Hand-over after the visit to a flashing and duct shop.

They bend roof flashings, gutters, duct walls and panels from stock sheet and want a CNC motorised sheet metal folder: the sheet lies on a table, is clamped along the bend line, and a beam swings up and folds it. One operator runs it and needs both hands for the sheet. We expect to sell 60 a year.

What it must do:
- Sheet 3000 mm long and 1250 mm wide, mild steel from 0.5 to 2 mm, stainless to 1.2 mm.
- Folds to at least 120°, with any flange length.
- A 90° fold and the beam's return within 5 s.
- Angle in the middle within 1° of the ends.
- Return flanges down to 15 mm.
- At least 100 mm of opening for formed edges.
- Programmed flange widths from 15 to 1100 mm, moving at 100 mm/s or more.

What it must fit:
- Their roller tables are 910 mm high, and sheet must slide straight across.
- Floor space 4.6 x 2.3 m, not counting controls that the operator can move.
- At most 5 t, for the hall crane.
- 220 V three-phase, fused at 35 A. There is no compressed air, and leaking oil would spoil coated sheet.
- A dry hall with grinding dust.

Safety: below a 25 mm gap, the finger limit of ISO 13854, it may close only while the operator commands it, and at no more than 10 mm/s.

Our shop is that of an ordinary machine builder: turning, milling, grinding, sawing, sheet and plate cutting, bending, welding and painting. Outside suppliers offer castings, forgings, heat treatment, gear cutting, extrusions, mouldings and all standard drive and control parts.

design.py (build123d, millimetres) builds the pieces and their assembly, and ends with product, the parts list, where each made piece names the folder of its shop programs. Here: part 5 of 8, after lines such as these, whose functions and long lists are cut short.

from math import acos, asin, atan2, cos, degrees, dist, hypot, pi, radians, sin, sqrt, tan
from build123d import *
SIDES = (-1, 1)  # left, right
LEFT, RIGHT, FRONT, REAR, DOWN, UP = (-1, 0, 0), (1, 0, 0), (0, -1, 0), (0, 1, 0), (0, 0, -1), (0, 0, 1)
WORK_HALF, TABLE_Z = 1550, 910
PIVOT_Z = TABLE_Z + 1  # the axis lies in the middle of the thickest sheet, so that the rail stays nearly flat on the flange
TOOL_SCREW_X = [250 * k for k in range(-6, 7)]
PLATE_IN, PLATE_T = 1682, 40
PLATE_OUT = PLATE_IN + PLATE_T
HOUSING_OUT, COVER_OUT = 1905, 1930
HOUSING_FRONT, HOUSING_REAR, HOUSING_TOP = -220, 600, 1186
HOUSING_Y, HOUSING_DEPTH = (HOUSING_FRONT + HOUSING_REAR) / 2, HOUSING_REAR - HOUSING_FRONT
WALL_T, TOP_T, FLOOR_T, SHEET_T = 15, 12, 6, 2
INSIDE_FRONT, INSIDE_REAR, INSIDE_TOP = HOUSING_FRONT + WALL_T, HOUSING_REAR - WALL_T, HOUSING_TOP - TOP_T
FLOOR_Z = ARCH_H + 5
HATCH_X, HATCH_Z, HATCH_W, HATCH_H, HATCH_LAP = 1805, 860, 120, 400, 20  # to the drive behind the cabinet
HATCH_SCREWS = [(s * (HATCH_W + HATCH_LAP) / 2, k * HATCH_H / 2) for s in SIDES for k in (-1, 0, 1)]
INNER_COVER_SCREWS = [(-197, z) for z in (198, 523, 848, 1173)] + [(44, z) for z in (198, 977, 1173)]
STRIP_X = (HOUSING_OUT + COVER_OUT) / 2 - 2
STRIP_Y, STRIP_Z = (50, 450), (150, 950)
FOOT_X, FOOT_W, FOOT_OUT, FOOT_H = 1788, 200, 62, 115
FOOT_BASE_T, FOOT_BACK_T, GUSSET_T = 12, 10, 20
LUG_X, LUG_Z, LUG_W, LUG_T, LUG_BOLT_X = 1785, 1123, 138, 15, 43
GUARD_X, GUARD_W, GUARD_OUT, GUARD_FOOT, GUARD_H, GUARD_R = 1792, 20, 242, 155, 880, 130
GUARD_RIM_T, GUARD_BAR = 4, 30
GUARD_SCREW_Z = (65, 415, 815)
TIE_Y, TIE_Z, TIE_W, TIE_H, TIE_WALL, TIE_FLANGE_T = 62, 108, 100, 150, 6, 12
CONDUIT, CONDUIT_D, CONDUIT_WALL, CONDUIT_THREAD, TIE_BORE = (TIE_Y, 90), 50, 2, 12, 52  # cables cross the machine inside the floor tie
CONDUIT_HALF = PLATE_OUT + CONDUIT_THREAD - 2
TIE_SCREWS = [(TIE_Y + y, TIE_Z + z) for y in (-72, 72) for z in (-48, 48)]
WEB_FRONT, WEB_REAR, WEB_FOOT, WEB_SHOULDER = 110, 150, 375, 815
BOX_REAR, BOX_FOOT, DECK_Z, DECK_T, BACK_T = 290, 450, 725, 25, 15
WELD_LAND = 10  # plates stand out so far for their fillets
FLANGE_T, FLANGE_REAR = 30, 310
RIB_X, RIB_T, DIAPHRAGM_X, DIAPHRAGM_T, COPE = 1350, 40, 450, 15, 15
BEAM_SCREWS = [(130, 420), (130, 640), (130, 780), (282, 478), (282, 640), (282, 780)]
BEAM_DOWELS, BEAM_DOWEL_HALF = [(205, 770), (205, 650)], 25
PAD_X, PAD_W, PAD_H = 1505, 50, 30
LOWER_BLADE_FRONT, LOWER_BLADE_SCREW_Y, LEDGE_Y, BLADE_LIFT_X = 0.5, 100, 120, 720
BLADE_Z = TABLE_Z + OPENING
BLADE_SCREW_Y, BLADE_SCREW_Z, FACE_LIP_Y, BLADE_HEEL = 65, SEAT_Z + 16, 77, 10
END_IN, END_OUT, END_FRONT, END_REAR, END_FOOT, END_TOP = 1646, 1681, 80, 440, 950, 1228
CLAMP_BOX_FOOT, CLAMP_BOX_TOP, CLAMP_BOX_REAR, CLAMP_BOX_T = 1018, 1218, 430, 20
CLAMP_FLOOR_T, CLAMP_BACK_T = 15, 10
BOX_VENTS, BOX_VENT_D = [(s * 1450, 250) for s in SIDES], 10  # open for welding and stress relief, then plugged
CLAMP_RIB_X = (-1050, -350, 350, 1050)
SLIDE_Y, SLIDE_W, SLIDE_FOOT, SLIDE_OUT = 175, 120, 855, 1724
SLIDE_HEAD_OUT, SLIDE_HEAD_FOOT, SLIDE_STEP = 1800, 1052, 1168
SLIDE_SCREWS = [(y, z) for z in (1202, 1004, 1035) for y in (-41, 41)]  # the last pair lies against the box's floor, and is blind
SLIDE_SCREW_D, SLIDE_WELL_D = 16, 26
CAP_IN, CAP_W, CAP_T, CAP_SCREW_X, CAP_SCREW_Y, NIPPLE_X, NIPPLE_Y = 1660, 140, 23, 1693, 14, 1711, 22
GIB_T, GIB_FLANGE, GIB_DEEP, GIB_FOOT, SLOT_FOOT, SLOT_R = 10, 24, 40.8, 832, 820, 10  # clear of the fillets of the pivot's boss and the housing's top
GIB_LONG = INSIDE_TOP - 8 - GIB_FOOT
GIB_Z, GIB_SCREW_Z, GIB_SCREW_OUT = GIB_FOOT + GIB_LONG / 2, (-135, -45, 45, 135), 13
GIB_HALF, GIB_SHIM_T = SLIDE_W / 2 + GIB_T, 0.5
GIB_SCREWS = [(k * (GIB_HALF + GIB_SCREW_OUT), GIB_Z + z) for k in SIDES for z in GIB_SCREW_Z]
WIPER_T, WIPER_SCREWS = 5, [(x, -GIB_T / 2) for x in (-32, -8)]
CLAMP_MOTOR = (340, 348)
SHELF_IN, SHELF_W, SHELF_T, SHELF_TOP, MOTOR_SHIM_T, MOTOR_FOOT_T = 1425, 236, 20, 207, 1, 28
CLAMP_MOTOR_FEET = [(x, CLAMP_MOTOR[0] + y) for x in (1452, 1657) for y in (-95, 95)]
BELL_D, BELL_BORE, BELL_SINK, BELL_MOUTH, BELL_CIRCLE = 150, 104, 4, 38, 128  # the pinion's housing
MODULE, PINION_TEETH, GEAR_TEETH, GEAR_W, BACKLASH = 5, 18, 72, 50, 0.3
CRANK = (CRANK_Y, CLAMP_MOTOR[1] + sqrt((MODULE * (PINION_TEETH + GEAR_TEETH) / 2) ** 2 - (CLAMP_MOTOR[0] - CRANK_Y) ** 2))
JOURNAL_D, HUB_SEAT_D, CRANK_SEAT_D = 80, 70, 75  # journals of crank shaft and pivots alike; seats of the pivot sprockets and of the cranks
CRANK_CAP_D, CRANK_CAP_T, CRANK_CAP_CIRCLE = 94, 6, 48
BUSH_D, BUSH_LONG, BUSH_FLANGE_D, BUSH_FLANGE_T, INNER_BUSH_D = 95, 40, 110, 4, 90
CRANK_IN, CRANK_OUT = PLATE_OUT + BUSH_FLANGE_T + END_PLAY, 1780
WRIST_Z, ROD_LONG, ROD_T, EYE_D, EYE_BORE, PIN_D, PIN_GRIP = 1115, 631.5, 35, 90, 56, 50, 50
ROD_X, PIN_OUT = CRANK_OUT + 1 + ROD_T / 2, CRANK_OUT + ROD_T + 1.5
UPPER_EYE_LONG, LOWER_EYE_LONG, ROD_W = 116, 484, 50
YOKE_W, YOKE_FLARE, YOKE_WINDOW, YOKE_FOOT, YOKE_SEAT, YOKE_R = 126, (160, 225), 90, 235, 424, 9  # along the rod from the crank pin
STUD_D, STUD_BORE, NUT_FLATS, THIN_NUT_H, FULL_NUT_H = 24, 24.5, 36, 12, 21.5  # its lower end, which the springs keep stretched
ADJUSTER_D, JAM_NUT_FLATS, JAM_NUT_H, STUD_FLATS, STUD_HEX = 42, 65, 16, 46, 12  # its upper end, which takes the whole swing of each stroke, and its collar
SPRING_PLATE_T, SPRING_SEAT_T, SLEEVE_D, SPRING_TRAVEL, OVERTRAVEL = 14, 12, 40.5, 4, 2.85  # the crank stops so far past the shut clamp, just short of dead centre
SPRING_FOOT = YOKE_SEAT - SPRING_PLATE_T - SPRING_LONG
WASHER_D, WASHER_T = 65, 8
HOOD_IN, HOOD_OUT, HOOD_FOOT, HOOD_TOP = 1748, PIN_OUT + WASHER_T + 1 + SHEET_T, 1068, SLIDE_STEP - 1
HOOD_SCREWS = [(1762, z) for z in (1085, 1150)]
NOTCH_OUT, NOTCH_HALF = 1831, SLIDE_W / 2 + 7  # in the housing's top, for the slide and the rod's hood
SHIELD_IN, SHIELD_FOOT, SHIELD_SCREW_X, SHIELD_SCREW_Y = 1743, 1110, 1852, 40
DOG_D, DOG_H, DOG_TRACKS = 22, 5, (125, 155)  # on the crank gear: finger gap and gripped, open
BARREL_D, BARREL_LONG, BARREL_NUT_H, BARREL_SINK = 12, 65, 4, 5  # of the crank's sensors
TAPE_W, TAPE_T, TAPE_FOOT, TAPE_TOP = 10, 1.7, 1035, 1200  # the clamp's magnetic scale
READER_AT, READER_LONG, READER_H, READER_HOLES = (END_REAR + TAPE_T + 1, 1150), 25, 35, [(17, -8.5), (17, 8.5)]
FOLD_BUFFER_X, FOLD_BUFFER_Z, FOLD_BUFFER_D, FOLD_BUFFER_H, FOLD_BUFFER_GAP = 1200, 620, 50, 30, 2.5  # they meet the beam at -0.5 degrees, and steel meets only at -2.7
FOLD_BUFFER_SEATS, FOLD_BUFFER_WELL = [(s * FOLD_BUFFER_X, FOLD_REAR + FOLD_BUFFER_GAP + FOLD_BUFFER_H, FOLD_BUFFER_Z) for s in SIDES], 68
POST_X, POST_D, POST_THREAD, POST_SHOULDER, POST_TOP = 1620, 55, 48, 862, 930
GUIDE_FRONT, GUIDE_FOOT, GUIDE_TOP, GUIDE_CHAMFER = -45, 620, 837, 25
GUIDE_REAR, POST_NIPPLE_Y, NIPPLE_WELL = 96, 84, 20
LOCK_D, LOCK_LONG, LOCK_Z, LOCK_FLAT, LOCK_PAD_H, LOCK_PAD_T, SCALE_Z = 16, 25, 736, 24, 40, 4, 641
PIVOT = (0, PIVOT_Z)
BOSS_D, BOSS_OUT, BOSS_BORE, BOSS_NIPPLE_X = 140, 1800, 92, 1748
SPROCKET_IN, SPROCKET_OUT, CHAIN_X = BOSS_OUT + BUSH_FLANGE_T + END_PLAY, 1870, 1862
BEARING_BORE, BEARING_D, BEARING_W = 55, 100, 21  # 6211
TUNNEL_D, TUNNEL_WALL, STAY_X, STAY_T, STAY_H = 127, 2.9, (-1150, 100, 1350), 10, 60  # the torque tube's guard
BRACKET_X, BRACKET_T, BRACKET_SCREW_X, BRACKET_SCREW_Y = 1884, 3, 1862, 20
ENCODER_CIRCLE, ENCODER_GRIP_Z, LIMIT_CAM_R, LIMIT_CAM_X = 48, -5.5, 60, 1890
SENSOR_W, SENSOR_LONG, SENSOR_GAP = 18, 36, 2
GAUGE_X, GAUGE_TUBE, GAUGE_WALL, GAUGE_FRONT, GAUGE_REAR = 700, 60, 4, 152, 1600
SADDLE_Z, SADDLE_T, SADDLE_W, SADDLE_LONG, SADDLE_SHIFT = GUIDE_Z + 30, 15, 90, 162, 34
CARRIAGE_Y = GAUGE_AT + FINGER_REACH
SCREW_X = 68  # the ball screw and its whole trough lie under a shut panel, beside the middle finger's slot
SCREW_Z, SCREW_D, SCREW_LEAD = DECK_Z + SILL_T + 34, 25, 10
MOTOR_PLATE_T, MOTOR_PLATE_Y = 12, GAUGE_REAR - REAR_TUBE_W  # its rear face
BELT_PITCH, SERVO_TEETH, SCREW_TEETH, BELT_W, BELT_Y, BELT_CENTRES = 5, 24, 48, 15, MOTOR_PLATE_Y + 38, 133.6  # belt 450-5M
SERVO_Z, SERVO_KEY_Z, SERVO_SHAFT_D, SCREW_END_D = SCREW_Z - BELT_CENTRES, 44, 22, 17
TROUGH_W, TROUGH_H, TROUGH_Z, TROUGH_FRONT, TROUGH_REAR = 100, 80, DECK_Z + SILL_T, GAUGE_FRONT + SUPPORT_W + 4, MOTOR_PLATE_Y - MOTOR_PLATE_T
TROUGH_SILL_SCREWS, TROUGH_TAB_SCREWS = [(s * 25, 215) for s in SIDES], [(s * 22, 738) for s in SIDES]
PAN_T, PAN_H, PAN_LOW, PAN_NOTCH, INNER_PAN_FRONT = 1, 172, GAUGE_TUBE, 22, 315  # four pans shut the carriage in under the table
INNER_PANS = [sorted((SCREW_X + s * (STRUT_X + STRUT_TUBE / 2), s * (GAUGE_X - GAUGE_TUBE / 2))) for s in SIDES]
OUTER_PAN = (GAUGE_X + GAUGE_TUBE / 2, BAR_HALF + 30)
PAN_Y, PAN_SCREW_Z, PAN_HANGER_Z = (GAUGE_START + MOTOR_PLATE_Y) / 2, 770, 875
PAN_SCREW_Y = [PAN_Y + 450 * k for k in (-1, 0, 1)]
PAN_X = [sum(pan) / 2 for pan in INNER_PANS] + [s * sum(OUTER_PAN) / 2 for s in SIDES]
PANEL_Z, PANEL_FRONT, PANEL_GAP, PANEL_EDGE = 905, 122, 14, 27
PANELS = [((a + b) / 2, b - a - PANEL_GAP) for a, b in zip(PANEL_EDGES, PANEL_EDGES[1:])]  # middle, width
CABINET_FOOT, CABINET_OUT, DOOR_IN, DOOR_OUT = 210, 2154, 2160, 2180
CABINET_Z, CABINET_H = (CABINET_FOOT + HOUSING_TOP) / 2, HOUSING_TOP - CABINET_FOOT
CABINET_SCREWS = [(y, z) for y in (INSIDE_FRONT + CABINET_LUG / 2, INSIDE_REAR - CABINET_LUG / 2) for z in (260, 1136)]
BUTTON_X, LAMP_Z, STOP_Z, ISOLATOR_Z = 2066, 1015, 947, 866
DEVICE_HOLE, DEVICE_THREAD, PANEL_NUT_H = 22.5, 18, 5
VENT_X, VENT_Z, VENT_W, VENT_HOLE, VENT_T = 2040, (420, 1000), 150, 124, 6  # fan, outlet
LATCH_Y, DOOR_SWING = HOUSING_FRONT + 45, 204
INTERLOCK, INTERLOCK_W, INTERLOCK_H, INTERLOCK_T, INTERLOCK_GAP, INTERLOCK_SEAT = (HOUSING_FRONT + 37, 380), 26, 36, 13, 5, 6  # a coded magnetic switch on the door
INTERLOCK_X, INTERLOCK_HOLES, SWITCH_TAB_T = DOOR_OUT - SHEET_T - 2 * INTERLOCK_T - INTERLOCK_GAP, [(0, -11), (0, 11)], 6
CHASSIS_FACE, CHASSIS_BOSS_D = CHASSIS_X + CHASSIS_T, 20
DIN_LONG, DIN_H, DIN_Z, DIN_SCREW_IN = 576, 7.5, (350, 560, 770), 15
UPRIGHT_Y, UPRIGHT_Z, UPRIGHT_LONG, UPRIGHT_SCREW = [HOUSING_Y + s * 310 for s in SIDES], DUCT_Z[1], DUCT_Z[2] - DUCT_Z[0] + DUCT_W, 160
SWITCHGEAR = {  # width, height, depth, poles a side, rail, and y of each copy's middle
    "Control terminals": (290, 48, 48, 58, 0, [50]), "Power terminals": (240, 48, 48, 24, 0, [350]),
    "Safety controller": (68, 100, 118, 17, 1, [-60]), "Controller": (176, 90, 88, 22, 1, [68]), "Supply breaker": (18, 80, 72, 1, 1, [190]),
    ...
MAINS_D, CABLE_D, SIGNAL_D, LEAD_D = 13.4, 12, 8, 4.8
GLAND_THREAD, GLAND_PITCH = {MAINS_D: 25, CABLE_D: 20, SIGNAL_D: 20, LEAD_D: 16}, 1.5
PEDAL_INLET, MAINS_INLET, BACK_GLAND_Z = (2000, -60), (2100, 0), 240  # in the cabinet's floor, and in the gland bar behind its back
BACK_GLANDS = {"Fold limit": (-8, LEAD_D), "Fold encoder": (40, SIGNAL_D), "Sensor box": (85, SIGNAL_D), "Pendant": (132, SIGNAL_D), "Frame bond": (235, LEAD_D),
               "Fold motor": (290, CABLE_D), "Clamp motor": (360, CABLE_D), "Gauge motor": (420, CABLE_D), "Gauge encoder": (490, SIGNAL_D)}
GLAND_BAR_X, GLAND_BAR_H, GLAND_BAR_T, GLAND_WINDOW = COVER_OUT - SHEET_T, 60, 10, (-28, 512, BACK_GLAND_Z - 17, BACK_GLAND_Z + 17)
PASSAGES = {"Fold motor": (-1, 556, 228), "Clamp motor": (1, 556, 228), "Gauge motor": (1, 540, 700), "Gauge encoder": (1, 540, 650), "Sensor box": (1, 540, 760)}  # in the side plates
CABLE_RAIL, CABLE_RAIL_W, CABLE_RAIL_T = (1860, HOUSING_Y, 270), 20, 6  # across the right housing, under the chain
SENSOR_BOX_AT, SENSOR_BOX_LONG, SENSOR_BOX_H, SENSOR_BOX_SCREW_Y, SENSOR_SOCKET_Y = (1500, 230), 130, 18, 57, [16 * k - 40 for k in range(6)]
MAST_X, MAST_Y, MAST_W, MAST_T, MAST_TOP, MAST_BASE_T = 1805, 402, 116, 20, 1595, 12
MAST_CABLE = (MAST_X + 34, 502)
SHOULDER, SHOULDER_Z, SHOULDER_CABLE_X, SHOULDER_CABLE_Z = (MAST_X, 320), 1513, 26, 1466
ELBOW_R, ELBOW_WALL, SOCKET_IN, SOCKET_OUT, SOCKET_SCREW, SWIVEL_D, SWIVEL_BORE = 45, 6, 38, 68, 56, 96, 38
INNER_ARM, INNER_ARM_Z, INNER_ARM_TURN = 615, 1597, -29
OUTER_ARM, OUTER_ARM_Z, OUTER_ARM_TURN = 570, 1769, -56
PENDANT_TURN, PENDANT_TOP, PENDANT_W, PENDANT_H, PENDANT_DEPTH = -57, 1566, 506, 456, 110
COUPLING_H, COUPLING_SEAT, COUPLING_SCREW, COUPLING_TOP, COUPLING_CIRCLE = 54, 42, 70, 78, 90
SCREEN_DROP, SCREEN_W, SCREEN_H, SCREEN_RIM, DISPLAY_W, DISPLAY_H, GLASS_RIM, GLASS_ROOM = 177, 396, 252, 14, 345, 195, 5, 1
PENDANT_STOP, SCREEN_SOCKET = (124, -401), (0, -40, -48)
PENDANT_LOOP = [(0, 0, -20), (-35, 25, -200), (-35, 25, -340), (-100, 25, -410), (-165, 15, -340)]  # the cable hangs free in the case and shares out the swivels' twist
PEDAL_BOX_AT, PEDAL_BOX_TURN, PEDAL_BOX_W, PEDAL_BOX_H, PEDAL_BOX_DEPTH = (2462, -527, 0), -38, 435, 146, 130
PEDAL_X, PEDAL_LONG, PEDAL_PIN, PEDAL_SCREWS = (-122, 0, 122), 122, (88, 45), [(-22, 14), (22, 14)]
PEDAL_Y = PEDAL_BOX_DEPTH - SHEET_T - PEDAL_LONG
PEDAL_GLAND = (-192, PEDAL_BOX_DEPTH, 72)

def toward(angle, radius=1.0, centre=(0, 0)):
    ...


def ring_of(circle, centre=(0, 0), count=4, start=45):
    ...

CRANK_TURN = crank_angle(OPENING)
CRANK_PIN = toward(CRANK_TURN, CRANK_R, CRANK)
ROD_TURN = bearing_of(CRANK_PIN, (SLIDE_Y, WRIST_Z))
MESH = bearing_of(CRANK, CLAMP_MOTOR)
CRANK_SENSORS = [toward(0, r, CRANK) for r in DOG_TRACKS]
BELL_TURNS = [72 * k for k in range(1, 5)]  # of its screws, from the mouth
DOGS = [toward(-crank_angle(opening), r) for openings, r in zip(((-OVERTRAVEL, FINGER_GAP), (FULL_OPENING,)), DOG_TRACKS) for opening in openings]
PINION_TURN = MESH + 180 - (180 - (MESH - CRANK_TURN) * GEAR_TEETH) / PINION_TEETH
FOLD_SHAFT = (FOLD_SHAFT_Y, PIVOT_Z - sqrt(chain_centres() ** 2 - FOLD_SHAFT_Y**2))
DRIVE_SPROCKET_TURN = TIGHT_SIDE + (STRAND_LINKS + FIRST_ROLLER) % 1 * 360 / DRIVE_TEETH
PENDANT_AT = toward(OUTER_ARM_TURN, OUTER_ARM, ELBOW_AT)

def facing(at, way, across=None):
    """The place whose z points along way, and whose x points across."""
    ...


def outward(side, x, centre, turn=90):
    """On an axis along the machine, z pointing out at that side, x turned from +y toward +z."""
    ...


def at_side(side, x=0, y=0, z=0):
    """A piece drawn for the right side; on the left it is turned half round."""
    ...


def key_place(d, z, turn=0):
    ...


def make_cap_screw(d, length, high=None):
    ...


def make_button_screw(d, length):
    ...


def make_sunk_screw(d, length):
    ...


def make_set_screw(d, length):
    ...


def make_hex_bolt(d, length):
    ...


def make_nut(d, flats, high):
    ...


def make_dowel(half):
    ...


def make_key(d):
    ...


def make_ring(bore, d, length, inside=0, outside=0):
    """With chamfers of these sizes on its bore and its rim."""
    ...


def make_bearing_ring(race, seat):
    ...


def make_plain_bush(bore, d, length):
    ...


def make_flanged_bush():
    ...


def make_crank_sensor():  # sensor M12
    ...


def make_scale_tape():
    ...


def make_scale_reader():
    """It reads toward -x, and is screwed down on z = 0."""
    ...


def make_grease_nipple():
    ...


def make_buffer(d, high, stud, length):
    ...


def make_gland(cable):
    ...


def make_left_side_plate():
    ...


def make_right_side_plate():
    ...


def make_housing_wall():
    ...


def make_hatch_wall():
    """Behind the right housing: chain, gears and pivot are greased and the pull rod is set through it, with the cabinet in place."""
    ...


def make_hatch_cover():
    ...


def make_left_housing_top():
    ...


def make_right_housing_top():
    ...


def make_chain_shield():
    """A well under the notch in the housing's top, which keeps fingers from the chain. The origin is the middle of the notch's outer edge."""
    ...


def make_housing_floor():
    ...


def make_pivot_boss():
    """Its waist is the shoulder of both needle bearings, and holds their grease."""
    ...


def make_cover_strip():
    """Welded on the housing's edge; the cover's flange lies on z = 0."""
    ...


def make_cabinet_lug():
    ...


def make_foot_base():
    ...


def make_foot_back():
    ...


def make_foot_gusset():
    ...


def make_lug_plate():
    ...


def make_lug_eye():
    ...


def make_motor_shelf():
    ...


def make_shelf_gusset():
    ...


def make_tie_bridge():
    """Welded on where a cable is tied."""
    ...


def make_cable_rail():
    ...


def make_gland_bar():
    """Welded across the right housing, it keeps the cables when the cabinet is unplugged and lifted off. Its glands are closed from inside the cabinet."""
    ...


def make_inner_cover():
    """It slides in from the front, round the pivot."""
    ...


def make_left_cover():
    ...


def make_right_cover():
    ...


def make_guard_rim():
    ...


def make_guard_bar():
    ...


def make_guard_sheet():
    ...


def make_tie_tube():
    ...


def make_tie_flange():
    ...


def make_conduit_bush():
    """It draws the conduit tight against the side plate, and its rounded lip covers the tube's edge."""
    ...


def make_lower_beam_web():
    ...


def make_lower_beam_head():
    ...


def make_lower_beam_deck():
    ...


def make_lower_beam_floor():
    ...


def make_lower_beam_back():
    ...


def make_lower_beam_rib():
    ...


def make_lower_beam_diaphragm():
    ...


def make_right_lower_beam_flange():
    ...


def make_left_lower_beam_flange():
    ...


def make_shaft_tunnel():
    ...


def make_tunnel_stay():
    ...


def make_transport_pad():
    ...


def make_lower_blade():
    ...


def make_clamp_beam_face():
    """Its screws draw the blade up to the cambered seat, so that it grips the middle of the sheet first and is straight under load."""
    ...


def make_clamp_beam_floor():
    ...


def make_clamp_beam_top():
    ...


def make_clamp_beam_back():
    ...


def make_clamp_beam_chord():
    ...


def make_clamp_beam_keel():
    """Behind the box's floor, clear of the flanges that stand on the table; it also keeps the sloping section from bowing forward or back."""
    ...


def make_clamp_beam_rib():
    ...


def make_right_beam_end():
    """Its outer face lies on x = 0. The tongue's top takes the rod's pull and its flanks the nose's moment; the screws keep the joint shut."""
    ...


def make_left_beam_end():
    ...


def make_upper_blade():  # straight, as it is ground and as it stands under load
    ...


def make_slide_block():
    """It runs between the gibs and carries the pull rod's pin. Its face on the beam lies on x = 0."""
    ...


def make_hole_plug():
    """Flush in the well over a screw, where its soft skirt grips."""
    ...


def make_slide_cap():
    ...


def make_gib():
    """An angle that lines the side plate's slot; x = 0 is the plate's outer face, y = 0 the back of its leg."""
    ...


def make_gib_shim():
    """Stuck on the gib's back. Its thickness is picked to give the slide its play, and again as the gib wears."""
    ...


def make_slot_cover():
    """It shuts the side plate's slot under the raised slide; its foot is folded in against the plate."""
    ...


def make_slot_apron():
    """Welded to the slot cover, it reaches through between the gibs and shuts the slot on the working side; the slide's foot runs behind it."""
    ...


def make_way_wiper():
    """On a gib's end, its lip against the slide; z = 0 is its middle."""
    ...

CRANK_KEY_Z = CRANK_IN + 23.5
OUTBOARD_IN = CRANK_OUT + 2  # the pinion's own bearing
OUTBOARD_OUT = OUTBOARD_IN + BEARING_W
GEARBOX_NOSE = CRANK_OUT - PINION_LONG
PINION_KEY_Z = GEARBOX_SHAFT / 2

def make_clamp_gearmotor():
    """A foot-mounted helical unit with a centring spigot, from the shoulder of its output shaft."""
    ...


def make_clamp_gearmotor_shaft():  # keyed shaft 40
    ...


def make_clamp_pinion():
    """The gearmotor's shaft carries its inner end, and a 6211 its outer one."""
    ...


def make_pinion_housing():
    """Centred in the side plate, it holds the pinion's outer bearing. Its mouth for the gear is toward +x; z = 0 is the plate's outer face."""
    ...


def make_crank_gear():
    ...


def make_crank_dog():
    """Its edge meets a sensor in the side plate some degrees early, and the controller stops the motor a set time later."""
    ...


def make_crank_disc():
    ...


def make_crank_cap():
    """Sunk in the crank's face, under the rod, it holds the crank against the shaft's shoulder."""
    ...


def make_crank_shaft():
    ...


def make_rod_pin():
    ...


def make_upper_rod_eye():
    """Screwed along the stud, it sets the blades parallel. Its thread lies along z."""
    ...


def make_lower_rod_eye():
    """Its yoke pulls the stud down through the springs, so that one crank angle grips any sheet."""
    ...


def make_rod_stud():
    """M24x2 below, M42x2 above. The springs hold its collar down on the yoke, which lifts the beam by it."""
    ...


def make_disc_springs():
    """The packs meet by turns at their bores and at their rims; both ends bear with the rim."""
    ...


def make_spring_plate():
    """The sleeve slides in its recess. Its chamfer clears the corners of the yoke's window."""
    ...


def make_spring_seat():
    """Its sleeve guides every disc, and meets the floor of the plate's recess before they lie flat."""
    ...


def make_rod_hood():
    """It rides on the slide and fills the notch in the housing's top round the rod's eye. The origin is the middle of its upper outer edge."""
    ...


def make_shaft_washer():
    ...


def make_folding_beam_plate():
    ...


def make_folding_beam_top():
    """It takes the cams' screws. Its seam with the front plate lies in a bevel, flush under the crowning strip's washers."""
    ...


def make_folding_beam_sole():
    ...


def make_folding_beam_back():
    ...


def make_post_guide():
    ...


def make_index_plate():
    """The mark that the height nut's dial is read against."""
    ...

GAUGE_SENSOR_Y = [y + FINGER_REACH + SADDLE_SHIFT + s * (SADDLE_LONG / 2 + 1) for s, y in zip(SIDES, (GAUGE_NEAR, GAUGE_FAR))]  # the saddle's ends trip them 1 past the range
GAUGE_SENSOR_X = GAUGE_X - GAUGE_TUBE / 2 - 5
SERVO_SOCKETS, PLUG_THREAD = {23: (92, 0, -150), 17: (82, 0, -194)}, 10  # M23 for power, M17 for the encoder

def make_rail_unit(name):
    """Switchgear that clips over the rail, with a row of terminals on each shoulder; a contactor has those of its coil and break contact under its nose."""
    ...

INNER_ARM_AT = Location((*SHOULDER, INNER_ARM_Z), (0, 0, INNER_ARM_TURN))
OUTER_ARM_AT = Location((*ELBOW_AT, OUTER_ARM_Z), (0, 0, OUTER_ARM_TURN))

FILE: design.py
SOCKET_AT = Location((*PENDANT_AT, PENDANT_TOP), (0, 0, OUTER_ARM_TURN))
PENDANT = Location((*PENDANT_AT, PENDANT_TOP), (0, 0, PENDANT_TURN))
ARM_SOCKETS = [arm * Pos(x, 0, 0) for arm, long in ((INNER_ARM_AT, INNER_ARM), (OUTER_ARM_AT, OUTER_ARM)) for x in (SOCKET_SCREW, long - SOCKET_SCREW)]
ARM_SOCKETS += [OUTER_ARM_AT * Pos(OUTER_ARM, 0, -SOCKET_SCREW), SOCKET_AT * Pos(0, 0, COUPLING_SCREW)]
PEDAL_BOX = Location(PEDAL_BOX_AT, (0, 0, PEDAL_BOX_TURN))
PEDALS = [PEDAL_BOX * Pos(x, PEDAL_Y, SHEET_T) for x in PEDAL_X]
SCREEN = PENDANT * facing((0, -PENDANT_DEPTH / 2, -SCREEN_DROP), FRONT)
STOPS = [facing((BUTTON_X, HOUSING_FRONT, STOP_Z), FRONT), PENDANT * facing((PENDANT_STOP[0], -PENDANT_DEPTH / 2, PENDANT_STOP[1]), FRONT)]
LAMP, ISOLATOR = (facing((BUTTON_X, HOUSING_FRONT, z), FRONT) for z in (LAMP_Z, ISOLATOR_Z))
VENTS = [facing((VENT_X, HOUSING_REAR, z), REAR) for z in VENT_Z]
LOCK = facing((DOOR_OUT, LATCH_Y, CABINET_Z), RIGHT, FRONT)
DOOR_SWITCH, DOOR_MAGNET = facing((INTERLOCK_X, *INTERLOCK), RIGHT), facing((DOOR_OUT - SHEET_T, *INTERLOCK), LEFT)
GLANDS = {  # by cable and wall: the cable's size, the place
    ("Mains", "cabinet"): (MAINS_D, facing((*MAINS_INLET, CABINET_FOOT), DOWN)),
    ("Foot switch", "cabinet"): (CABLE_D, facing((*PEDAL_INLET, CABINET_FOOT), DOWN)),
    **{(name, "bar"): (d, facing((GLAND_BAR_X, y, BACK_GLAND_Z), RIGHT)) for name, (y, d) in BACK_GLANDS.items()},
    ("Foot switch", "hood"): (CABLE_D, PEDAL_BOX * facing(PEDAL_GLAND, REAR)),
    **{(name, "frame"): (BACK_GLANDS[name][1], outward(s, PLATE_OUT, (y, z))) for name, (s, y, z) in PASSAGES.items()},
    ("Pendant", "mast base"): (SIGNAL_D, Location((*MAST_CABLE, HOUSING_TOP + MAST_BASE_T))),
    ("Pendant", "mast plate"): (SIGNAL_D, facing((MAST_X + SHOULDER_CABLE_X, MAST_Y + MAST_T, SHOULDER_CABLE_Z), REAR)),
}
GLAND_PIECES = {key: "Frame gland" if key[1] in ("frame", "bar") and d == CABLE_D else {MAINS_D: "Mains gland", CABLE_D: "Gland", SIGNAL_D: "Signal gland", LEAD_D: "Lead gland"}[d] for key, (d, _) in GLANDS.items()}
GLAND_NUTS = {key: "Mains gland nut" if d == MAINS_D else "Gland nut" for key, (d, _) in GLANDS.items() if key[1] in ("cabinet", "hood")}
BEHIND_SHEET = Pos(0, 0, -SHEET_T - PANEL_NUT_H)
BRIDGES = {  # what each is welded on; the cables run along its x
    **{f"left floor {n}": ("Housing floor-1", facing((-1878, y, FLOOR_Z + FLOOR_T), UP, REAR)) for n, y in ((1, 166), (2, 306))},
    **{f"left front {n}": ("Housing wall-1", facing((-1890, INSIDE_FRONT, 280 * n), REAR, UP)) for n in (1, 2, 3)},
    **{f"right front {n}": ("Housing wall-3", facing((1890, INSIDE_FRONT, z), REAR, UP)) for n, z in ((1, 400), (2, 680), (3, 960))},
    **{f"{hand} mouth {n}": (floor, facing((s * 1790, TIE_Y + y, FLOOR_Z + FLOOR_T), UP, LEFT))
       for hand, s, floor in (("left", -1, "Housing floor-1"), ("right", 1, "Housing floor-2")) for n, y in ((1, -14), (2, 14))},
    **{name: ("Hatch wall-1", facing((1825, INSIDE_REAR, z), FRONT, UP)) for name, z in (("right rear", 480), ("right upper", 560))},
    **{f"riser {n}": ("Hatch wall-1", facing((1890, INSIDE_REAR, z), FRONT, UP)) for n, z in ((1, 480), (2, 900))},
    **{f"side plate {n}": ("Right side plate-1", facing((PLATE_IN, 515, z), LEFT, UP)) for n, z in ((1, 820), (2, 1070))},
    "beam end": ("Lower beam back-1", facing((1580, BOX_REAR, 610), REAR, DOWN)),
    **{f"beam {n}": ("Lower beam back-1", facing((x, BOX_REAR, 680), REAR, LEFT)) for n, x in ((1, 1320), (2, 940))},
    **{f"gauge {n}": ("Gauge tube-2", facing((GAUGE_X, y, DECK_Z), DOWN, REAR)) for n, y in ((1, 500), (2, 850), (3, 1200))},
}
MOUNTS = {  # likewise, stuck on sheet
    "cabinet front": ("Cabinet body-1", facing((MAINS_INLET[0], HOUSING_FRONT + SHEET_T, 660), REAR, UP)),
    **{f"cabinet back {n}": ("Cabinet body-1", facing((COVER_OUT + SHEET_T, 565, z), RIGHT, UP)) for n, z in ((1, 540), (2, 840))},
    "front corner": ("Cabinet body-1", facing((2125, HOUSING_FRONT + SHEET_T, 280), REAR, DOWN)),
    "cabinet floor": ("Cabinet body-1", facing((2095, -120, CABINET_FOOT + SHEET_T), UP, (-1, 1, 0))),
    "devices": ("Chassis plate-1", facing((CHASSIS_FACE, UPRIGHT_Y[0], 965), RIGHT, UP)),
    "fan": ("Chassis plate-1", facing((CHASSIS_FACE, 500, 306), RIGHT, REAR)),
    **{name: ("Touch panel-1", SCREEN * facing((x, y, SCREEN_SOCKET[2]), DOWN, FRONT)) for name, x, y in (("over socket", 0, 45), ("behind panel", PENDANT_STOP[0], -90))},
    "over stop": ("Pendant case-1", STOPS[1] * facing((0, 55, -SHEET_T), DOWN, FRONT)),
    "loop": ("Touch panel-1", SCREEN * facing((PENDANT_LOOP[-1][0], 0, SCREEN_SOCKET[2]), DOWN, REAR)),
}
EARTH_STUDS = [  # for the frame, the cabinet, both ends of the door's bond, the pendant and the pedal hood
    ("Cable rail-1", facing((CABLE_RAIL[0], 335, CABLE_RAIL[2] - CABLE_RAIL_T), DOWN, FRONT)),
    ("Cabinet body-1", facing((2030, 455, CABINET_FOOT + SHEET_T), UP, LEFT)),
    ("Cabinet body-1", facing((2125, HOUSING_REAR - SHEET_T, 840), FRONT, DOWN)),
    ("Cabinet door-1", facing((DOOR_OUT - SHEET_T, 555, 560), LEFT, UP)),
    ("Pendant case-1", PENDANT * facing((SHEET_T - PENDANT_W / 2, 30, -160), RIGHT, UP)),
    ("Pedal hood-1", PEDAL_BOX * facing((SHEET_T - PEDAL_BOX_W / 2, 45, 105), RIGHT)),
]
SENSOR_BOX = Location((*SENSOR_BOX_AT, DECK_Z))

FOLD_GEARMOTOR, CLAMP_GEARMOTOR = Location((-PLATE_IN, *FOLD_SHAFT)), Location((GEARBOX_NOSE, *CLAMP_MOTOR))
CORNERS = [(s, Location((0, y, 0), (0, 0, turn))) for s in SIDES for y, turn in ((HOUSING_FRONT, 0), (HOUSING_REAR, 180))]
LUGS = [Pos(s * LUG_X, 0, LUG_Z) * corner for s, corner in CORNERS]
WALL_PLACES = [at_side(s, PLATE_IN, y) for s in SIDES for y in (HOUSING_FRONT + WALL_T / 2, HOUSING_REAR - WALL_T / 2)]
HATCH = Location((HATCH_X, HOUSING_REAR, HATCH_Z))
GIBS = [facing((s * PLATE_OUT, SLIDE_Y + k * GIB_HALF, GIB_Z), (0, 0, s * k), (s, 0, 0)) for s in SIDES for k in SIDES]
WIPERS = [Pos(0, 0, (GIB_LONG + WIPER_T) / 2) * gib for gib in GIBS]
CRANK_SHAFT = outward(1, 0, CRANK, CRANK_TURN + 90)
PINION_SHAFT = outward(1, GEARBOX_NOSE, CLAMP_MOTOR, PINION_TURN)
BELL = outward(1, PLATE_OUT, CLAMP_MOTOR, MESH + 180)
CRANK_CAPS = [outward(s, CRANK_OUT - CRANK_CAP_T, CRANK, CRANK_TURN) for s in SIDES]
CROSS_SHAFT = outward(1, 0, FOLD_SHAFT, DRIVE_SPROCKET_TURN)
WRIST = (SLIDE_Y, WRIST_Z)
SHAFT_ENDS = [outward(s, x, p) for x, p in ((PIN_OUT, CRANK_PIN), (PIN_OUT, WRIST), (SPROCKET_OUT, FOLD_SHAFT)) for s in SIDES] + [outward(1, OUTBOARD_OUT, CLAMP_MOTOR)]
ROD_WAY = (0, *toward(ROD_TURN))
CARRIAGE = Pos(0, CARRIAGE_Y, 0)
BALL_SCREW = facing((SCREW_X, 0, SCREW_Z), REAR)
SERVO = facing((SCREW_X, MOTOR_PLATE_Y - MOTOR_PLATE_T, SERVO_Z), REAR)
PULLEYS = [(facing((SCREW_X, BELT_Y, z), REAR), bore) for z, bore in ((SERVO_Z, SERVO_SHAFT_D), (SCREW_Z, SCREW_END_D))]
TROUGH_SEATS = [Pos(SCREW_X + x, y, TROUGH_Z + SHEET_T) for x, y in TROUGH_SILL_SCREWS] + [facing((SCREW_X + x, TROUGH_REAR - SHEET_T, z), FRONT) for x, z in TROUGH_TAB_SCREWS]
PAN_SIDES = [side for pan in INNER_PANS for side in zip(pan, (1, -1))] + [(s * OUTER_PAN[0], s) for s in SIDES]  # x, and the way into the pan
PAN_SEATS = [facing((x + k * PAN_T, y, PAN_SCREW_Z), (k, 0, 0)) for x, k in PAN_SIDES for y in PAN_SCREW_Y]
PAN_SEATS += [facing((x, MOTOR_PLATE_Y - PAN_T, PAN_HANGER_Z), FRONT) for x in PAN_X]
ENCODER = outward(-1, BRACKET_X + BRACKET_T, PIVOT)
SENSORS = [
    facing((BRACKET_X + BRACKET_T, 0, PIVOT_Z + LIMIT_CAM_R + SENSOR_GAP), RIGHT, UP),
    *[facing((GAUGE_SENSOR_X, y, SADDLE_Z - SENSOR_GAP), LEFT, DOWN) for y in GAUGE_SENSOR_Y],
]
BARRELS = [outward(1, CRANK_OUT - GEAR_W - DOG_H - SENSOR_GAP, p) for p in CRANK_SENSORS]
DOG_SEATS = [outward(1, CRANK_OUT - GEAR_W, CRANK, CRANK_TURN) * facing((*p, 0), DOWN) for p in DOGS]
READER = facing((PLATE_IN, *READER_AT), LEFT, REAR)
SERVO_PLUGS = {d: SERVO * facing(mouth, RIGHT) for d, mouth in SERVO_SOCKETS.items()}
COUNT = {}


def on_rods(along):
    return [facing((s * ROD_X, *toward(ROD_TURN, along, CRANK_PIN)), ROD_WAY, REAR) for s in SIDES]


def on_chassis(y, z, over=0, along=REAR):
    return facing((CHASSIS_FACE + over, y, z), RIGHT, along)


def cover_seats(side, under):
    """Top, rear and front of a side cover, so far under its skin."""
    x = side * STRIP_X
    return ([facing((x, y, HOUSING_TOP - under), UP, (side, 0, 0)) for y in STRIP_Y] + [facing((x, HOUSING_REAR - under, z), REAR, (side, 0, 0)) for z in STRIP_Z]
            + [facing((x, HOUSING_FRONT + under + 0.5, z), FRONT, (side, 0, 0)) for z in STRIP_Z])


def panels(width):
    return [Pos(x, 0, PANEL_Z) for x, w in PANELS if w == width]


def laid(name, piece, places):
    COUNT[name] = len(places)
    return [place * piece for place in places]


def on_rail(name):
    *_, rail, middles = SWITCHGEAR[name]
    return laid(name, make_rail_unit(name), [on_chassis(y, DIN_Z[rail]) for y in middles])


def glands(name, cable):
    return laid(name, make_gland(cable), [GLANDS[key][1] for key in GLAND_PIECES if GLAND_PIECES[key] == name])


def gland_nuts(name, cable):
    d = GLAND_THREAD[cable]
    return laid(name, make_nut(d, d + 6, PANEL_NUT_H), [GLANDS[key][1] * BEHIND_SHEET for key in GLAND_NUTS if GLAND_NUTS[key] == name])


def copy_at(key, names):
    return f"{names[key]}-{[other for other in names if names[other] == names[key]].index(key) + 1}"


def gland(*key):
    return copy_at(key, GLAND_PIECES)


def gland_nut(*key):
    return copy_at(key, GLAND_NUTS)


def bridges(*names):
    return [f"Tie bridge-{n}" for n, name in enumerate(BRIDGES, 1) if name.startswith(names)]


def mounts(*hosts):
    return [f"Tie mount-{n}" for n, (host, _) in enumerate(MOUNTS.values(), 1) if host in hosts]


def share(k, shares, *names):
    """The k-th of so many equal shares of each piece's copies: share(0, 2, ...) are those on the left."""
    return [f"{name}-{n + 1}" for name in names for n in range(COUNT.get(name, 1) * k // shares, COUNT.get(name, 1) * (k + 1) // shares)]


def every(*names):
    return share(0, 1, *names)


if __name__ == "__main__":
    assembly = Compound(children=[
        # Side frames
        Location((-PLATE_IN, 0, 0)) * make_left_side_plate(),  # Left side plate-1
        Location((PLATE_IN, 0, 0)) * make_right_side_plate(),  # Right side plate-1
        *laid("Housing wall", make_housing_wall(), WALL_PLACES[:-1]),  # Housing wall
        WALL_PLACES[-1] * make_hatch_wall(),  # Hatch wall-1
        HATCH * make_hatch_cover(),  # Hatch cover-1
        *laid("Hatch screw", make_button_screw(6, 12), [HATCH * facing((u, SHEET_T, v), REAR) for u, v in HATCH_SCREWS]),  # Hatch screw
        Location((-PLATE_OUT, 0, INSIDE_TOP)) * make_left_housing_top(),  # Left housing top-1
        Location((PLATE_OUT, 0, INSIDE_TOP)) * make_right_housing_top(),  # Right housing top-1
        *laid("Housing floor", make_housing_floor(), [at_side(s, PLATE_OUT, HOUSING_Y, FLOOR_Z) for s in SIDES]),  # Housing floor
        *laid("Pivot boss", make_pivot_boss(), [outward(s, PLATE_OUT, PIVOT, 0) for s in SIDES]),  # Pivot boss
        *laid("Pivot nipple", make_grease_nipple(), [facing((s * BOSS_NIPPLE_X, BOSS_D / 2, PIVOT_Z), REAR) for s in SIDES]),  # Pivot nipple
        *laid("Cover strip", make_cover_strip(), [seat for s in SIDES for seat in cover_seats(s, SHEET_T)]),  # Cover strip
        *laid("Cabinet lug", make_cabinet_lug(), [outward(1, COVER_OUT - SHEET_T, p) for p in CABINET_SCREWS]),  # Cabinet lug
        *laid("Foot base", make_foot_base(), [Pos(s * FOOT_X, 0, 0) * corner for s, corner in CORNERS]),  # Foot base
        *laid("Foot back", make_foot_back(), [Pos(s * FOOT_X, 0, 0) * corner for s, corner in CORNERS]),  # Foot back
        *laid("Foot gusset", make_foot_gusset(), [Pos(s * FOOT_X + k * (FOOT_W - GUSSET_T) / 2, 0, 0) * corner for s, corner in CORNERS for k in SIDES]),  # Foot gusset
        Location((PLATE_IN, CLAMP_MOTOR[0], SHELF_TOP)) * make_motor_shelf(),  # Motor shelf-1
        Location((PLATE_IN, CLAMP_MOTOR[0], SHELF_TOP - SHELF_T)) * make_shelf_gusset(),  # Shelf gusset-1
        *laid("Lug plate", make_lug_plate(), LUGS),  # Lug plate
        *laid("Lug eye", make_lug_eye(), LUGS),  # Lug eye
        *laid("Lug bolt", make_hex_bolt(16, 50), [lug * facing((k * LUG_BOLT_X, -LUG_T, 0), FRONT) for lug in LUGS for k in SIDES]),  # Lug bolt
        *laid("Lug nut", make_nut(16, 24, 14.8), [lug * facing((k * LUG_BOLT_X, WALL_T, 0), REAR, UP) for lug in LUGS for k in SIDES]),  # Lug nut
        *laid("Inner cover", make_inner_cover(), [Pos(s * (PLATE_IN - SHEET_T / 2), 0, 0) for s in SIDES]),  # Inner cover
        *laid("Inner cover screw", make_button_screw(6, 12), [facing((s * (PLATE_IN - SHEET_T), *p), (-s, 0, 0)) for s in SIDES for p in INNER_COVER_SCREWS]),  # Inner cover screw
        Location((-COVER_OUT, 0, 0)) * make_left_cover(),  # Left cover-1
        Location((COVER_OUT, 0, 0)) * make_right_cover(),  # Right cover-1
        *laid("Cover screw", make_button_screw(6, 10), [seat for s in SIDES for seat in cover_seats(s, 0)[:4]]),  # Cover screw
        *laid("Guard bar", make_guard_bar(), [Pos(s * GUARD_X, HOUSING_FRONT, GUARD_FOOT) for s in SIDES]),  # Guard bar
        *laid("Guard rim", make_guard_rim(), [Pos(s * GUARD_X, HOUSING_FRONT, GUARD_FOOT) for s in SIDES]),  # Guard rim
        *laid("Guard sheet", make_guard_sheet(), [Pos(s * (GUARD_X + (GUARD_W - SHEET_T) / 2), HOUSING_FRONT, GUARD_FOOT) for s in SIDES]),  # Guard sheet
        *laid("Guard screw", make_cap_screw(8, 35), [facing((s * GUARD_X, HOUSING_FRONT - GUARD_BAR + 9, GUARD_FOOT + z), FRONT) for s in SIDES for z in GUARD_SCREW_Z]),  # Guard screw
        Location((0, TIE_Y, TIE_Z)) * make_tie_tube(),  # Tie tube-1
        *laid("Tie flange", make_tie_flange(), [at_side(s, PLATE_IN, TIE_Y, TIE_Z) for s in SIDES]),  # Tie flange
        *laid("Tie screw", make_cap_screw(12, 30), [facing((s * (PLATE_IN - TIE_FLANGE_T), *p), (-s, 0, 0)) for s in SIDES for p in TIE_SCREWS]),  # Tie screw
        outward(1, -CONDUIT_HALF, CONDUIT) * make_ring(CONDUIT_D - 2 * CONDUIT_WALL, CONDUIT_D, 2 * CONDUIT_HALF),  # Conduit-1
        *laid("Conduit bush", make_conduit_bush(), [outward(s, PLATE_OUT, CONDUIT) for s in SIDES]),  # Conduit bush
        *laid("Tie bridge", make_tie_bridge(), [place for _, place in BRIDGES.values()]),  # Tie bridge
        Location(CABLE_RAIL) * make_cable_rail(),  # Cable rail-1
        Location((GLAND_BAR_X, 0, BACK_GLAND_Z)) * make_gland_bar(),  # Gland bar-1
        *glands("Frame gland", CABLE_D),  # Frame gland
        *laid("Chain shield", make_chain_shield(), [at_side(s, NOTCH_OUT, SLIDE_Y, INSIDE_TOP) for s in SIDES]),  # Chain shield
        *laid("Shield screw", make_cap_screw(6, 12), [facing((s * SHIELD_SCREW_X, SLIDE_Y + k * SHIELD_SCREW_Y, INSIDE_TOP - SHEET_T), DOWN) for s in SIDES for k in SIDES]),  # Shield screw
        # Lower beam
        Location() * make_lower_beam_web(),  # Lower beam web-1
        Location() * make_lower_beam_head(),  # Lower beam head-1
        Location() * make_lower_beam_deck(),  # Lower beam deck-1
        Location() * make_lower_beam_floor(),  # Lower beam floor-1
        Location() * make_lower_beam_back(),  # Lower beam back-1
        *laid("Lower beam rib", make_lower_beam_rib(), [Pos(s * RIB_X, 0, 0) for s in SIDES]),  # Lower beam rib
        *laid("Lower beam diaphragm", make_lower_beam_diaphragm(), [Pos(s * DIAPHRAGM_X, 0, 0) for s in SIDES]),  # Lower beam diaphragm
        Location((FLANGE_T / 2 - PLATE_IN, 0, 0)) * make_left_lower_beam_flange(),  # Left lower beam flange-1
        Location((PLATE_IN - FLANGE_T / 2, 0, 0)) * make_right_lower_beam_flange(),  # Right lower beam flange-1
        *laid("Transport pad", make_transport_pad(), [Pos(s * PAD_X, WEB_FRONT + 8, WEB_FOOT) for s in SIDES]),  # Transport pad
        *laid("Tunnel stay", make_tunnel_stay(), [Pos(x, *FOLD_SHAFT) for x in STAY_X]),  # Tunnel stay
        Location((0, *FOLD_SHAFT)) * make_shaft_tunnel(),  # Shaft tunnel-1
        *laid("Fold buffer", make_buffer(FOLD_BUFFER_D, FOLD_BUFFER_H, 10, 16), [facing(p, FRONT) for p in FOLD_BUFFER_SEATS]),  # Fold buffer
        *laid("Beam screw", make_cap_screw(16, 45), [outward(s, PLATE_OUT - 17, p) for s in SIDES for p in BEAM_SCREWS]),  # Beam screw
        *laid("Beam dowel", make_dowel(BEAM_DOWEL_HALF), [outward(s, PLATE_IN, p) for s in SIDES for p in BEAM_DOWELS]),  # Beam dowel
        Location((0, 0, TABLE_Z)) * make_lower_blade(),  # Lower blade-1
        *laid("Lower blade screw", make_cap_screw(10, 25), [Pos(x, LOWER_BLADE_SCREW_Y, TABLE_Z - 11) for x, _ in PANELS]),  # Lower blade screw
        # Clamping beam
        Location() * make_clamp_beam_face(),  # Clamp beam face-1
        Location() * make_clamp_beam_floor(),  # Clamp beam floor-1
        Location() * make_clamp_beam_top(),  # Clamp beam top-1
        Location() * make_clamp_beam_back(),  # Clamp beam back-1
        Location((0, CLAMP_BOX_REAR - WELD_LAND, CLAMP_BOX_TOP)) * make_clamp_beam_chord(),  # Clamp beam chord-1
        Location((0, CLAMP_BOX_REAR - WELD_LAND, CLAMP_BOX_FOOT + CLAMP_FLOOR_T)) * make_clamp_beam_keel(),  # Clamp beam keel-1
        *laid("Vent plug", make_set_screw(BOX_VENT_D, 16), [facing((*p, CLAMP_BOX_FOOT), DOWN) for p in BOX_VENTS]),  # Vent plug
        *laid("Clamp beam rib", make_clamp_beam_rib(), [Pos(x, 0, 0) for x in CLAMP_RIB_X]),  # Clamp beam rib
        Location((-END_OUT, 0, 0)) * make_left_beam_end(),  # Left beam end-1
        Location((END_OUT, 0, 0)) * make_right_beam_end(),  # Right beam end-1
        Location((0, 0, BLADE_Z)) * make_upper_blade(),  # Upper blade-1
        *laid("Upper blade screw", make_cap_screw(10, 30), [Pos(x, BLADE_SCREW_Y, BLADE_SCREW_Z) for x in TOOL_SCREW_X]),  # Upper blade screw
        *laid("Slide block", make_slide_block(), [at_side(s, END_OUT, SLIDE_Y) for s in SIDES]),  # Slide block
        *laid("Slide screw", make_cap_screw(SLIDE_SCREW_D, 65), [outward(s, SLIDE_OUT, (SLIDE_Y + y, z)) for s in SIDES for y, z in SLIDE_SCREWS]),  # Slide screw
        *laid("Hole plug", make_hole_plug(), [outward(s, SLIDE_HEAD_OUT, (SLIDE_Y + y, z)) for s in SIDES for y, z in SLIDE_SCREWS if z > SLIDE_STEP]),  # Hole plug
        *laid("Slide cap", make_slide_cap(), [at_side(s, END_OUT, SLIDE_Y, END_TOP) for s in SIDES]),  # Slide cap
        *laid("Slide cap screw", make_cap_screw(10, 30), [Pos(s * CAP_SCREW_X, SLIDE_Y + k * CAP_SCREW_Y, END_TOP + CAP_T - 11) for s in SIDES for k in SIDES]),  # Slide cap screw
        *laid("Grease nipple", make_grease_nipple(), [Pos(s * NIPPLE_X, SLIDE_Y + k * NIPPLE_Y, END_TOP + CAP_T) for s in SIDES for k in SIDES]),  # Grease nipple
        *laid("Gib", make_gib(), GIBS),  # Gib
        *laid("Gib shim", make_gib_shim(), GIBS),  # Gib shim
        *laid("Slot cover", make_slot_cover(), [at_side(s, PLATE_OUT + GIB_T, SLIDE_Y) for s in SIDES]),  # Slot cover
        *laid("Slot apron", make_slot_apron(), [at_side(s, PLATE_OUT + GIB_T, SLIDE_Y) for s in SIDES]),  # Slot apron
        *laid("Gib screw", make_cap_screw(8, 25), [outward(s, PLATE_OUT + GIB_T + SHEET_T * (z < GIB_Z), (SLIDE_Y + y, z)) for s in SIDES for y, z in GIB_SCREWS]),  # Gib screw
        *laid("Way wiper", make_way_wiper(), WIPERS),  # Way wiper
        *laid("Wiper screw", make_button_screw(4, 12), [Pos((place * Pos(*p)).position + (0, 0, WIPER_T / 2)) for place in WIPERS for p in WIPER_SCREWS]),  # Wiper screw
        Location((END_OUT, END_REAR, 0)) * make_scale_tape(),  # Scale tape-1
        READER * make_scale_reader(),  # Scale reader-1
        *laid("Reader screw", make_cap_screw(3, 16), [READER * Pos(*p, TAPE_W) for p in READER_HOLES]),  # Reader screw
        # Clamp drive
        CLAMP_GEARMOTOR * make_clamp_gearmotor(),  # Clamp gearmotor-1
        PINION_SHAFT * make_clamp_gearmotor_shaft(),  # Clamp gearmotor shaft-1
        *laid("Gearmotor shim", make_ring(17, 40, MOTOR_SHIM_T), [Pos(*p, SHELF_TOP) for p in CLAMP_MOTOR_FEET]),  # Gearmotor shim
        *laid("Clamp gearmotor screw", make_cap_screw(16, 50), [Pos(*p, SHELF_TOP + MOTOR_SHIM_T + MOTOR_FOOT_T) for p in CLAMP_MOTOR_FEET]),  # Clamp gearmotor screw
        PINION_SHAFT * key_place(40, PINION_KEY_Z) * make_key(40),  # Pinion key-1
        PINION_SHAFT * make_clamp_pinion(),  # Clamp pinion-1
        BELL * make_pinion_housing(),  # Pinion housing-1
        *laid("Pinion housing screw", make_cap_screw(10, 110), [BELL * Pos(*toward(turn, BELL_CIRCLE / 2), OUTBOARD_OUT - PLATE_OUT) for turn in BELL_TURNS]),  # Pinion housing screw
        outward(1, OUTBOARD_IN, CLAMP_MOTOR) * make_bearing_ring(69.5, BEARING_D),  # Pinion outer ring-1
        outward(1, OUTBOARD_IN, CLAMP_MOTOR) * make_bearing_ring(69.4, BEARING_BORE),  # Pinion inner ring-1
        CRANK_SHAFT * make_crank_shaft(),  # Crank shaft-1
        *laid("Crank bush", make_flanged_bush(), [outward(s, PLATE_OUT, CRANK) for s in SIDES]),  # Crank bush
        *laid("Inner crank bush", make_plain_bush(JOURNAL_D, INNER_BUSH_D, RIB_T), [outward(s, RIB_X - RIB_T / 2, CRANK) for s in SIDES]),  # Inner crank bush
        *laid("Crank key", make_key(CRANK_SEAT_D), [CRANK_SHAFT * key_place(CRANK_SEAT_D, s * CRANK_KEY_Z, turn) for s in SIDES for turn in (0, 180)]),  # Crank key

        outward(-1, CRANK_IN, CRANK, CRANK_TURN) * make_crank_disc(),  # Crank disc-1
        outward(1, CRANK_IN, CRANK, CRANK_TURN) * make_crank_gear(),  # Crank gear-1
        *laid("Crank cap", make_crank_cap(), CRANK_CAPS),  # Crank cap
        *laid("Crank cap screw", make_sunk_screw(8, 25), [place * Pos(*p, CRANK_CAP_T) for place in CRANK_CAPS for p in ring_of(CRANK_CAP_CIRCLE)]),  # Crank cap screw
        *laid("Rod pin", make_rod_pin(), [outward(s, CRANK_OUT, p) for p in (CRANK_PIN, WRIST) for s in SIDES]),  # Rod pin
        *laid("Lower rod eye", make_lower_rod_eye(), [outward(s, ROD_X, CRANK_PIN, ROD_TURN) for s in SIDES]),  # Lower rod eye
        *laid("Upper rod eye", make_upper_rod_eye(), [place * Rot(180, 0, 0) for place in on_rods(ROD_LONG)]),  # Upper rod eye
        *laid("Rod bush", make_plain_bush(PIN_D, EYE_BORE, ROD_T), [outward(s, ROD_X - ROD_T / 2, p) for s in SIDES for p in (CRANK_PIN, WRIST)]),  # Rod bush
        *laid("Rod stud", make_rod_stud(), on_rods(LOWER_EYE_LONG)),  # Rod stud
        *laid("Spring plate", make_spring_plate(), on_rods(YOKE_SEAT - SPRING_PLATE_T)),  # Spring plate
        *laid("Disc springs", make_disc_springs(), on_rods(SPRING_FOOT)),  # Disc springs
        *laid("Spring seat", make_spring_seat(), on_rods(SPRING_FOOT)),  # Spring seat
        *laid("Spring nut", make_nut(STUD_D, NUT_FLATS, FULL_NUT_H), on_rods(SPRING_FOOT - SPRING_SEAT_T - FULL_NUT_H)),  # Spring nut
        *laid("Lower rod nut", make_nut(STUD_D, NUT_FLATS, THIN_NUT_H), on_rods(SPRING_FOOT - SPRING_SEAT_T - FULL_NUT_H - THIN_NUT_H)),  # Lower rod nut
        *laid("Upper rod nut", make_nut(ADJUSTER_D, JAM_NUT_FLATS, JAM_NUT_H), on_rods(ROD_LONG - UPPER_EYE_LONG - JAM_NUT_H)),  # Upper rod nut
        *laid("Rod hood", make_rod_hood(), [at_side(s, HOOD_OUT, SLIDE_Y, HOOD_TOP) for s in SIDES]),  # Rod hood
        *laid("Hood screw", make_button_screw(4, 8), [facing((s * x, SLIDE_Y + k * (SLIDE_W / 2 + SHEET_T), z), (0, k, 0)) for s in SIDES for k in SIDES for x, z in HOOD_SCREWS]),  # Hood screw
        *laid("Crank dog", make_crank_dog(), DOG_SEATS),  # Crank dog
        *laid("Dog screw", make_sunk_screw(6, 16), [place * Pos(0, 0, DOG_H) for place in DOG_SEATS]),  # Dog screw
        *laid("Crank sensor", make_crank_sensor(), BARRELS),  # Crank sensor
        *laid("Crank sensor nut", make_nut(BARREL_D, 17, BARREL_NUT_H), [outward(1, x, p) for x in (PLATE_IN - BARREL_NUT_H, PLATE_OUT - BARREL_SINK) for p in CRANK_SENSORS]),  # Crank sensor nut
        *laid("Shaft washer", make_shaft_washer(), SHAFT_ENDS),  # Shaft washer
        *laid("Shaft screw", make_sunk_screw(10, 25), [place * Pos(0, 0, WASHER_T) for place in SHAFT_ENDS[:-1]]),  # Shaft screw
        SHAFT_ENDS[-1] * Pos(0, 0, WASHER_T) * make_sunk_screw(10, 50),  # Pinion screw-1
        # Folding beam
        Location() * make_folding_beam_plate(),  # Folding beam plate-1
        Location() * make_folding_beam_top(),  # Folding beam top-1
        Location() * make_folding_beam_sole(),  # Folding beam sole-1
        Location() * make_folding_beam_back(),  # Folding beam back-1
        *laid("Post guide", make_post_guide(), [Pos(s * POST_X, 0, GUIDE_FOOT) for s in SIDES]),  # Post guide
        *laid("Lock screw", make_set_screw(LOCK_D, LOCK_LONG), [facing((s * POST_X, -LOCK_FLAT - LOCK_LONG, LOCK_Z), FRONT) for s in SIDES]),  # Lock screw
        *laid("Post nipple", make_grease_nipple(), [facing((s * POST_X, POST_NIPPLE_Y, LOCK_Z), REAR) for s in SIDES]),  # Post nipple
        *laid("Index plate", make_index_plate(), [facing((s * POST_X, GUIDE_FRONT, SCALE_Z), FRONT) for s in SIDES]),  # Index plate
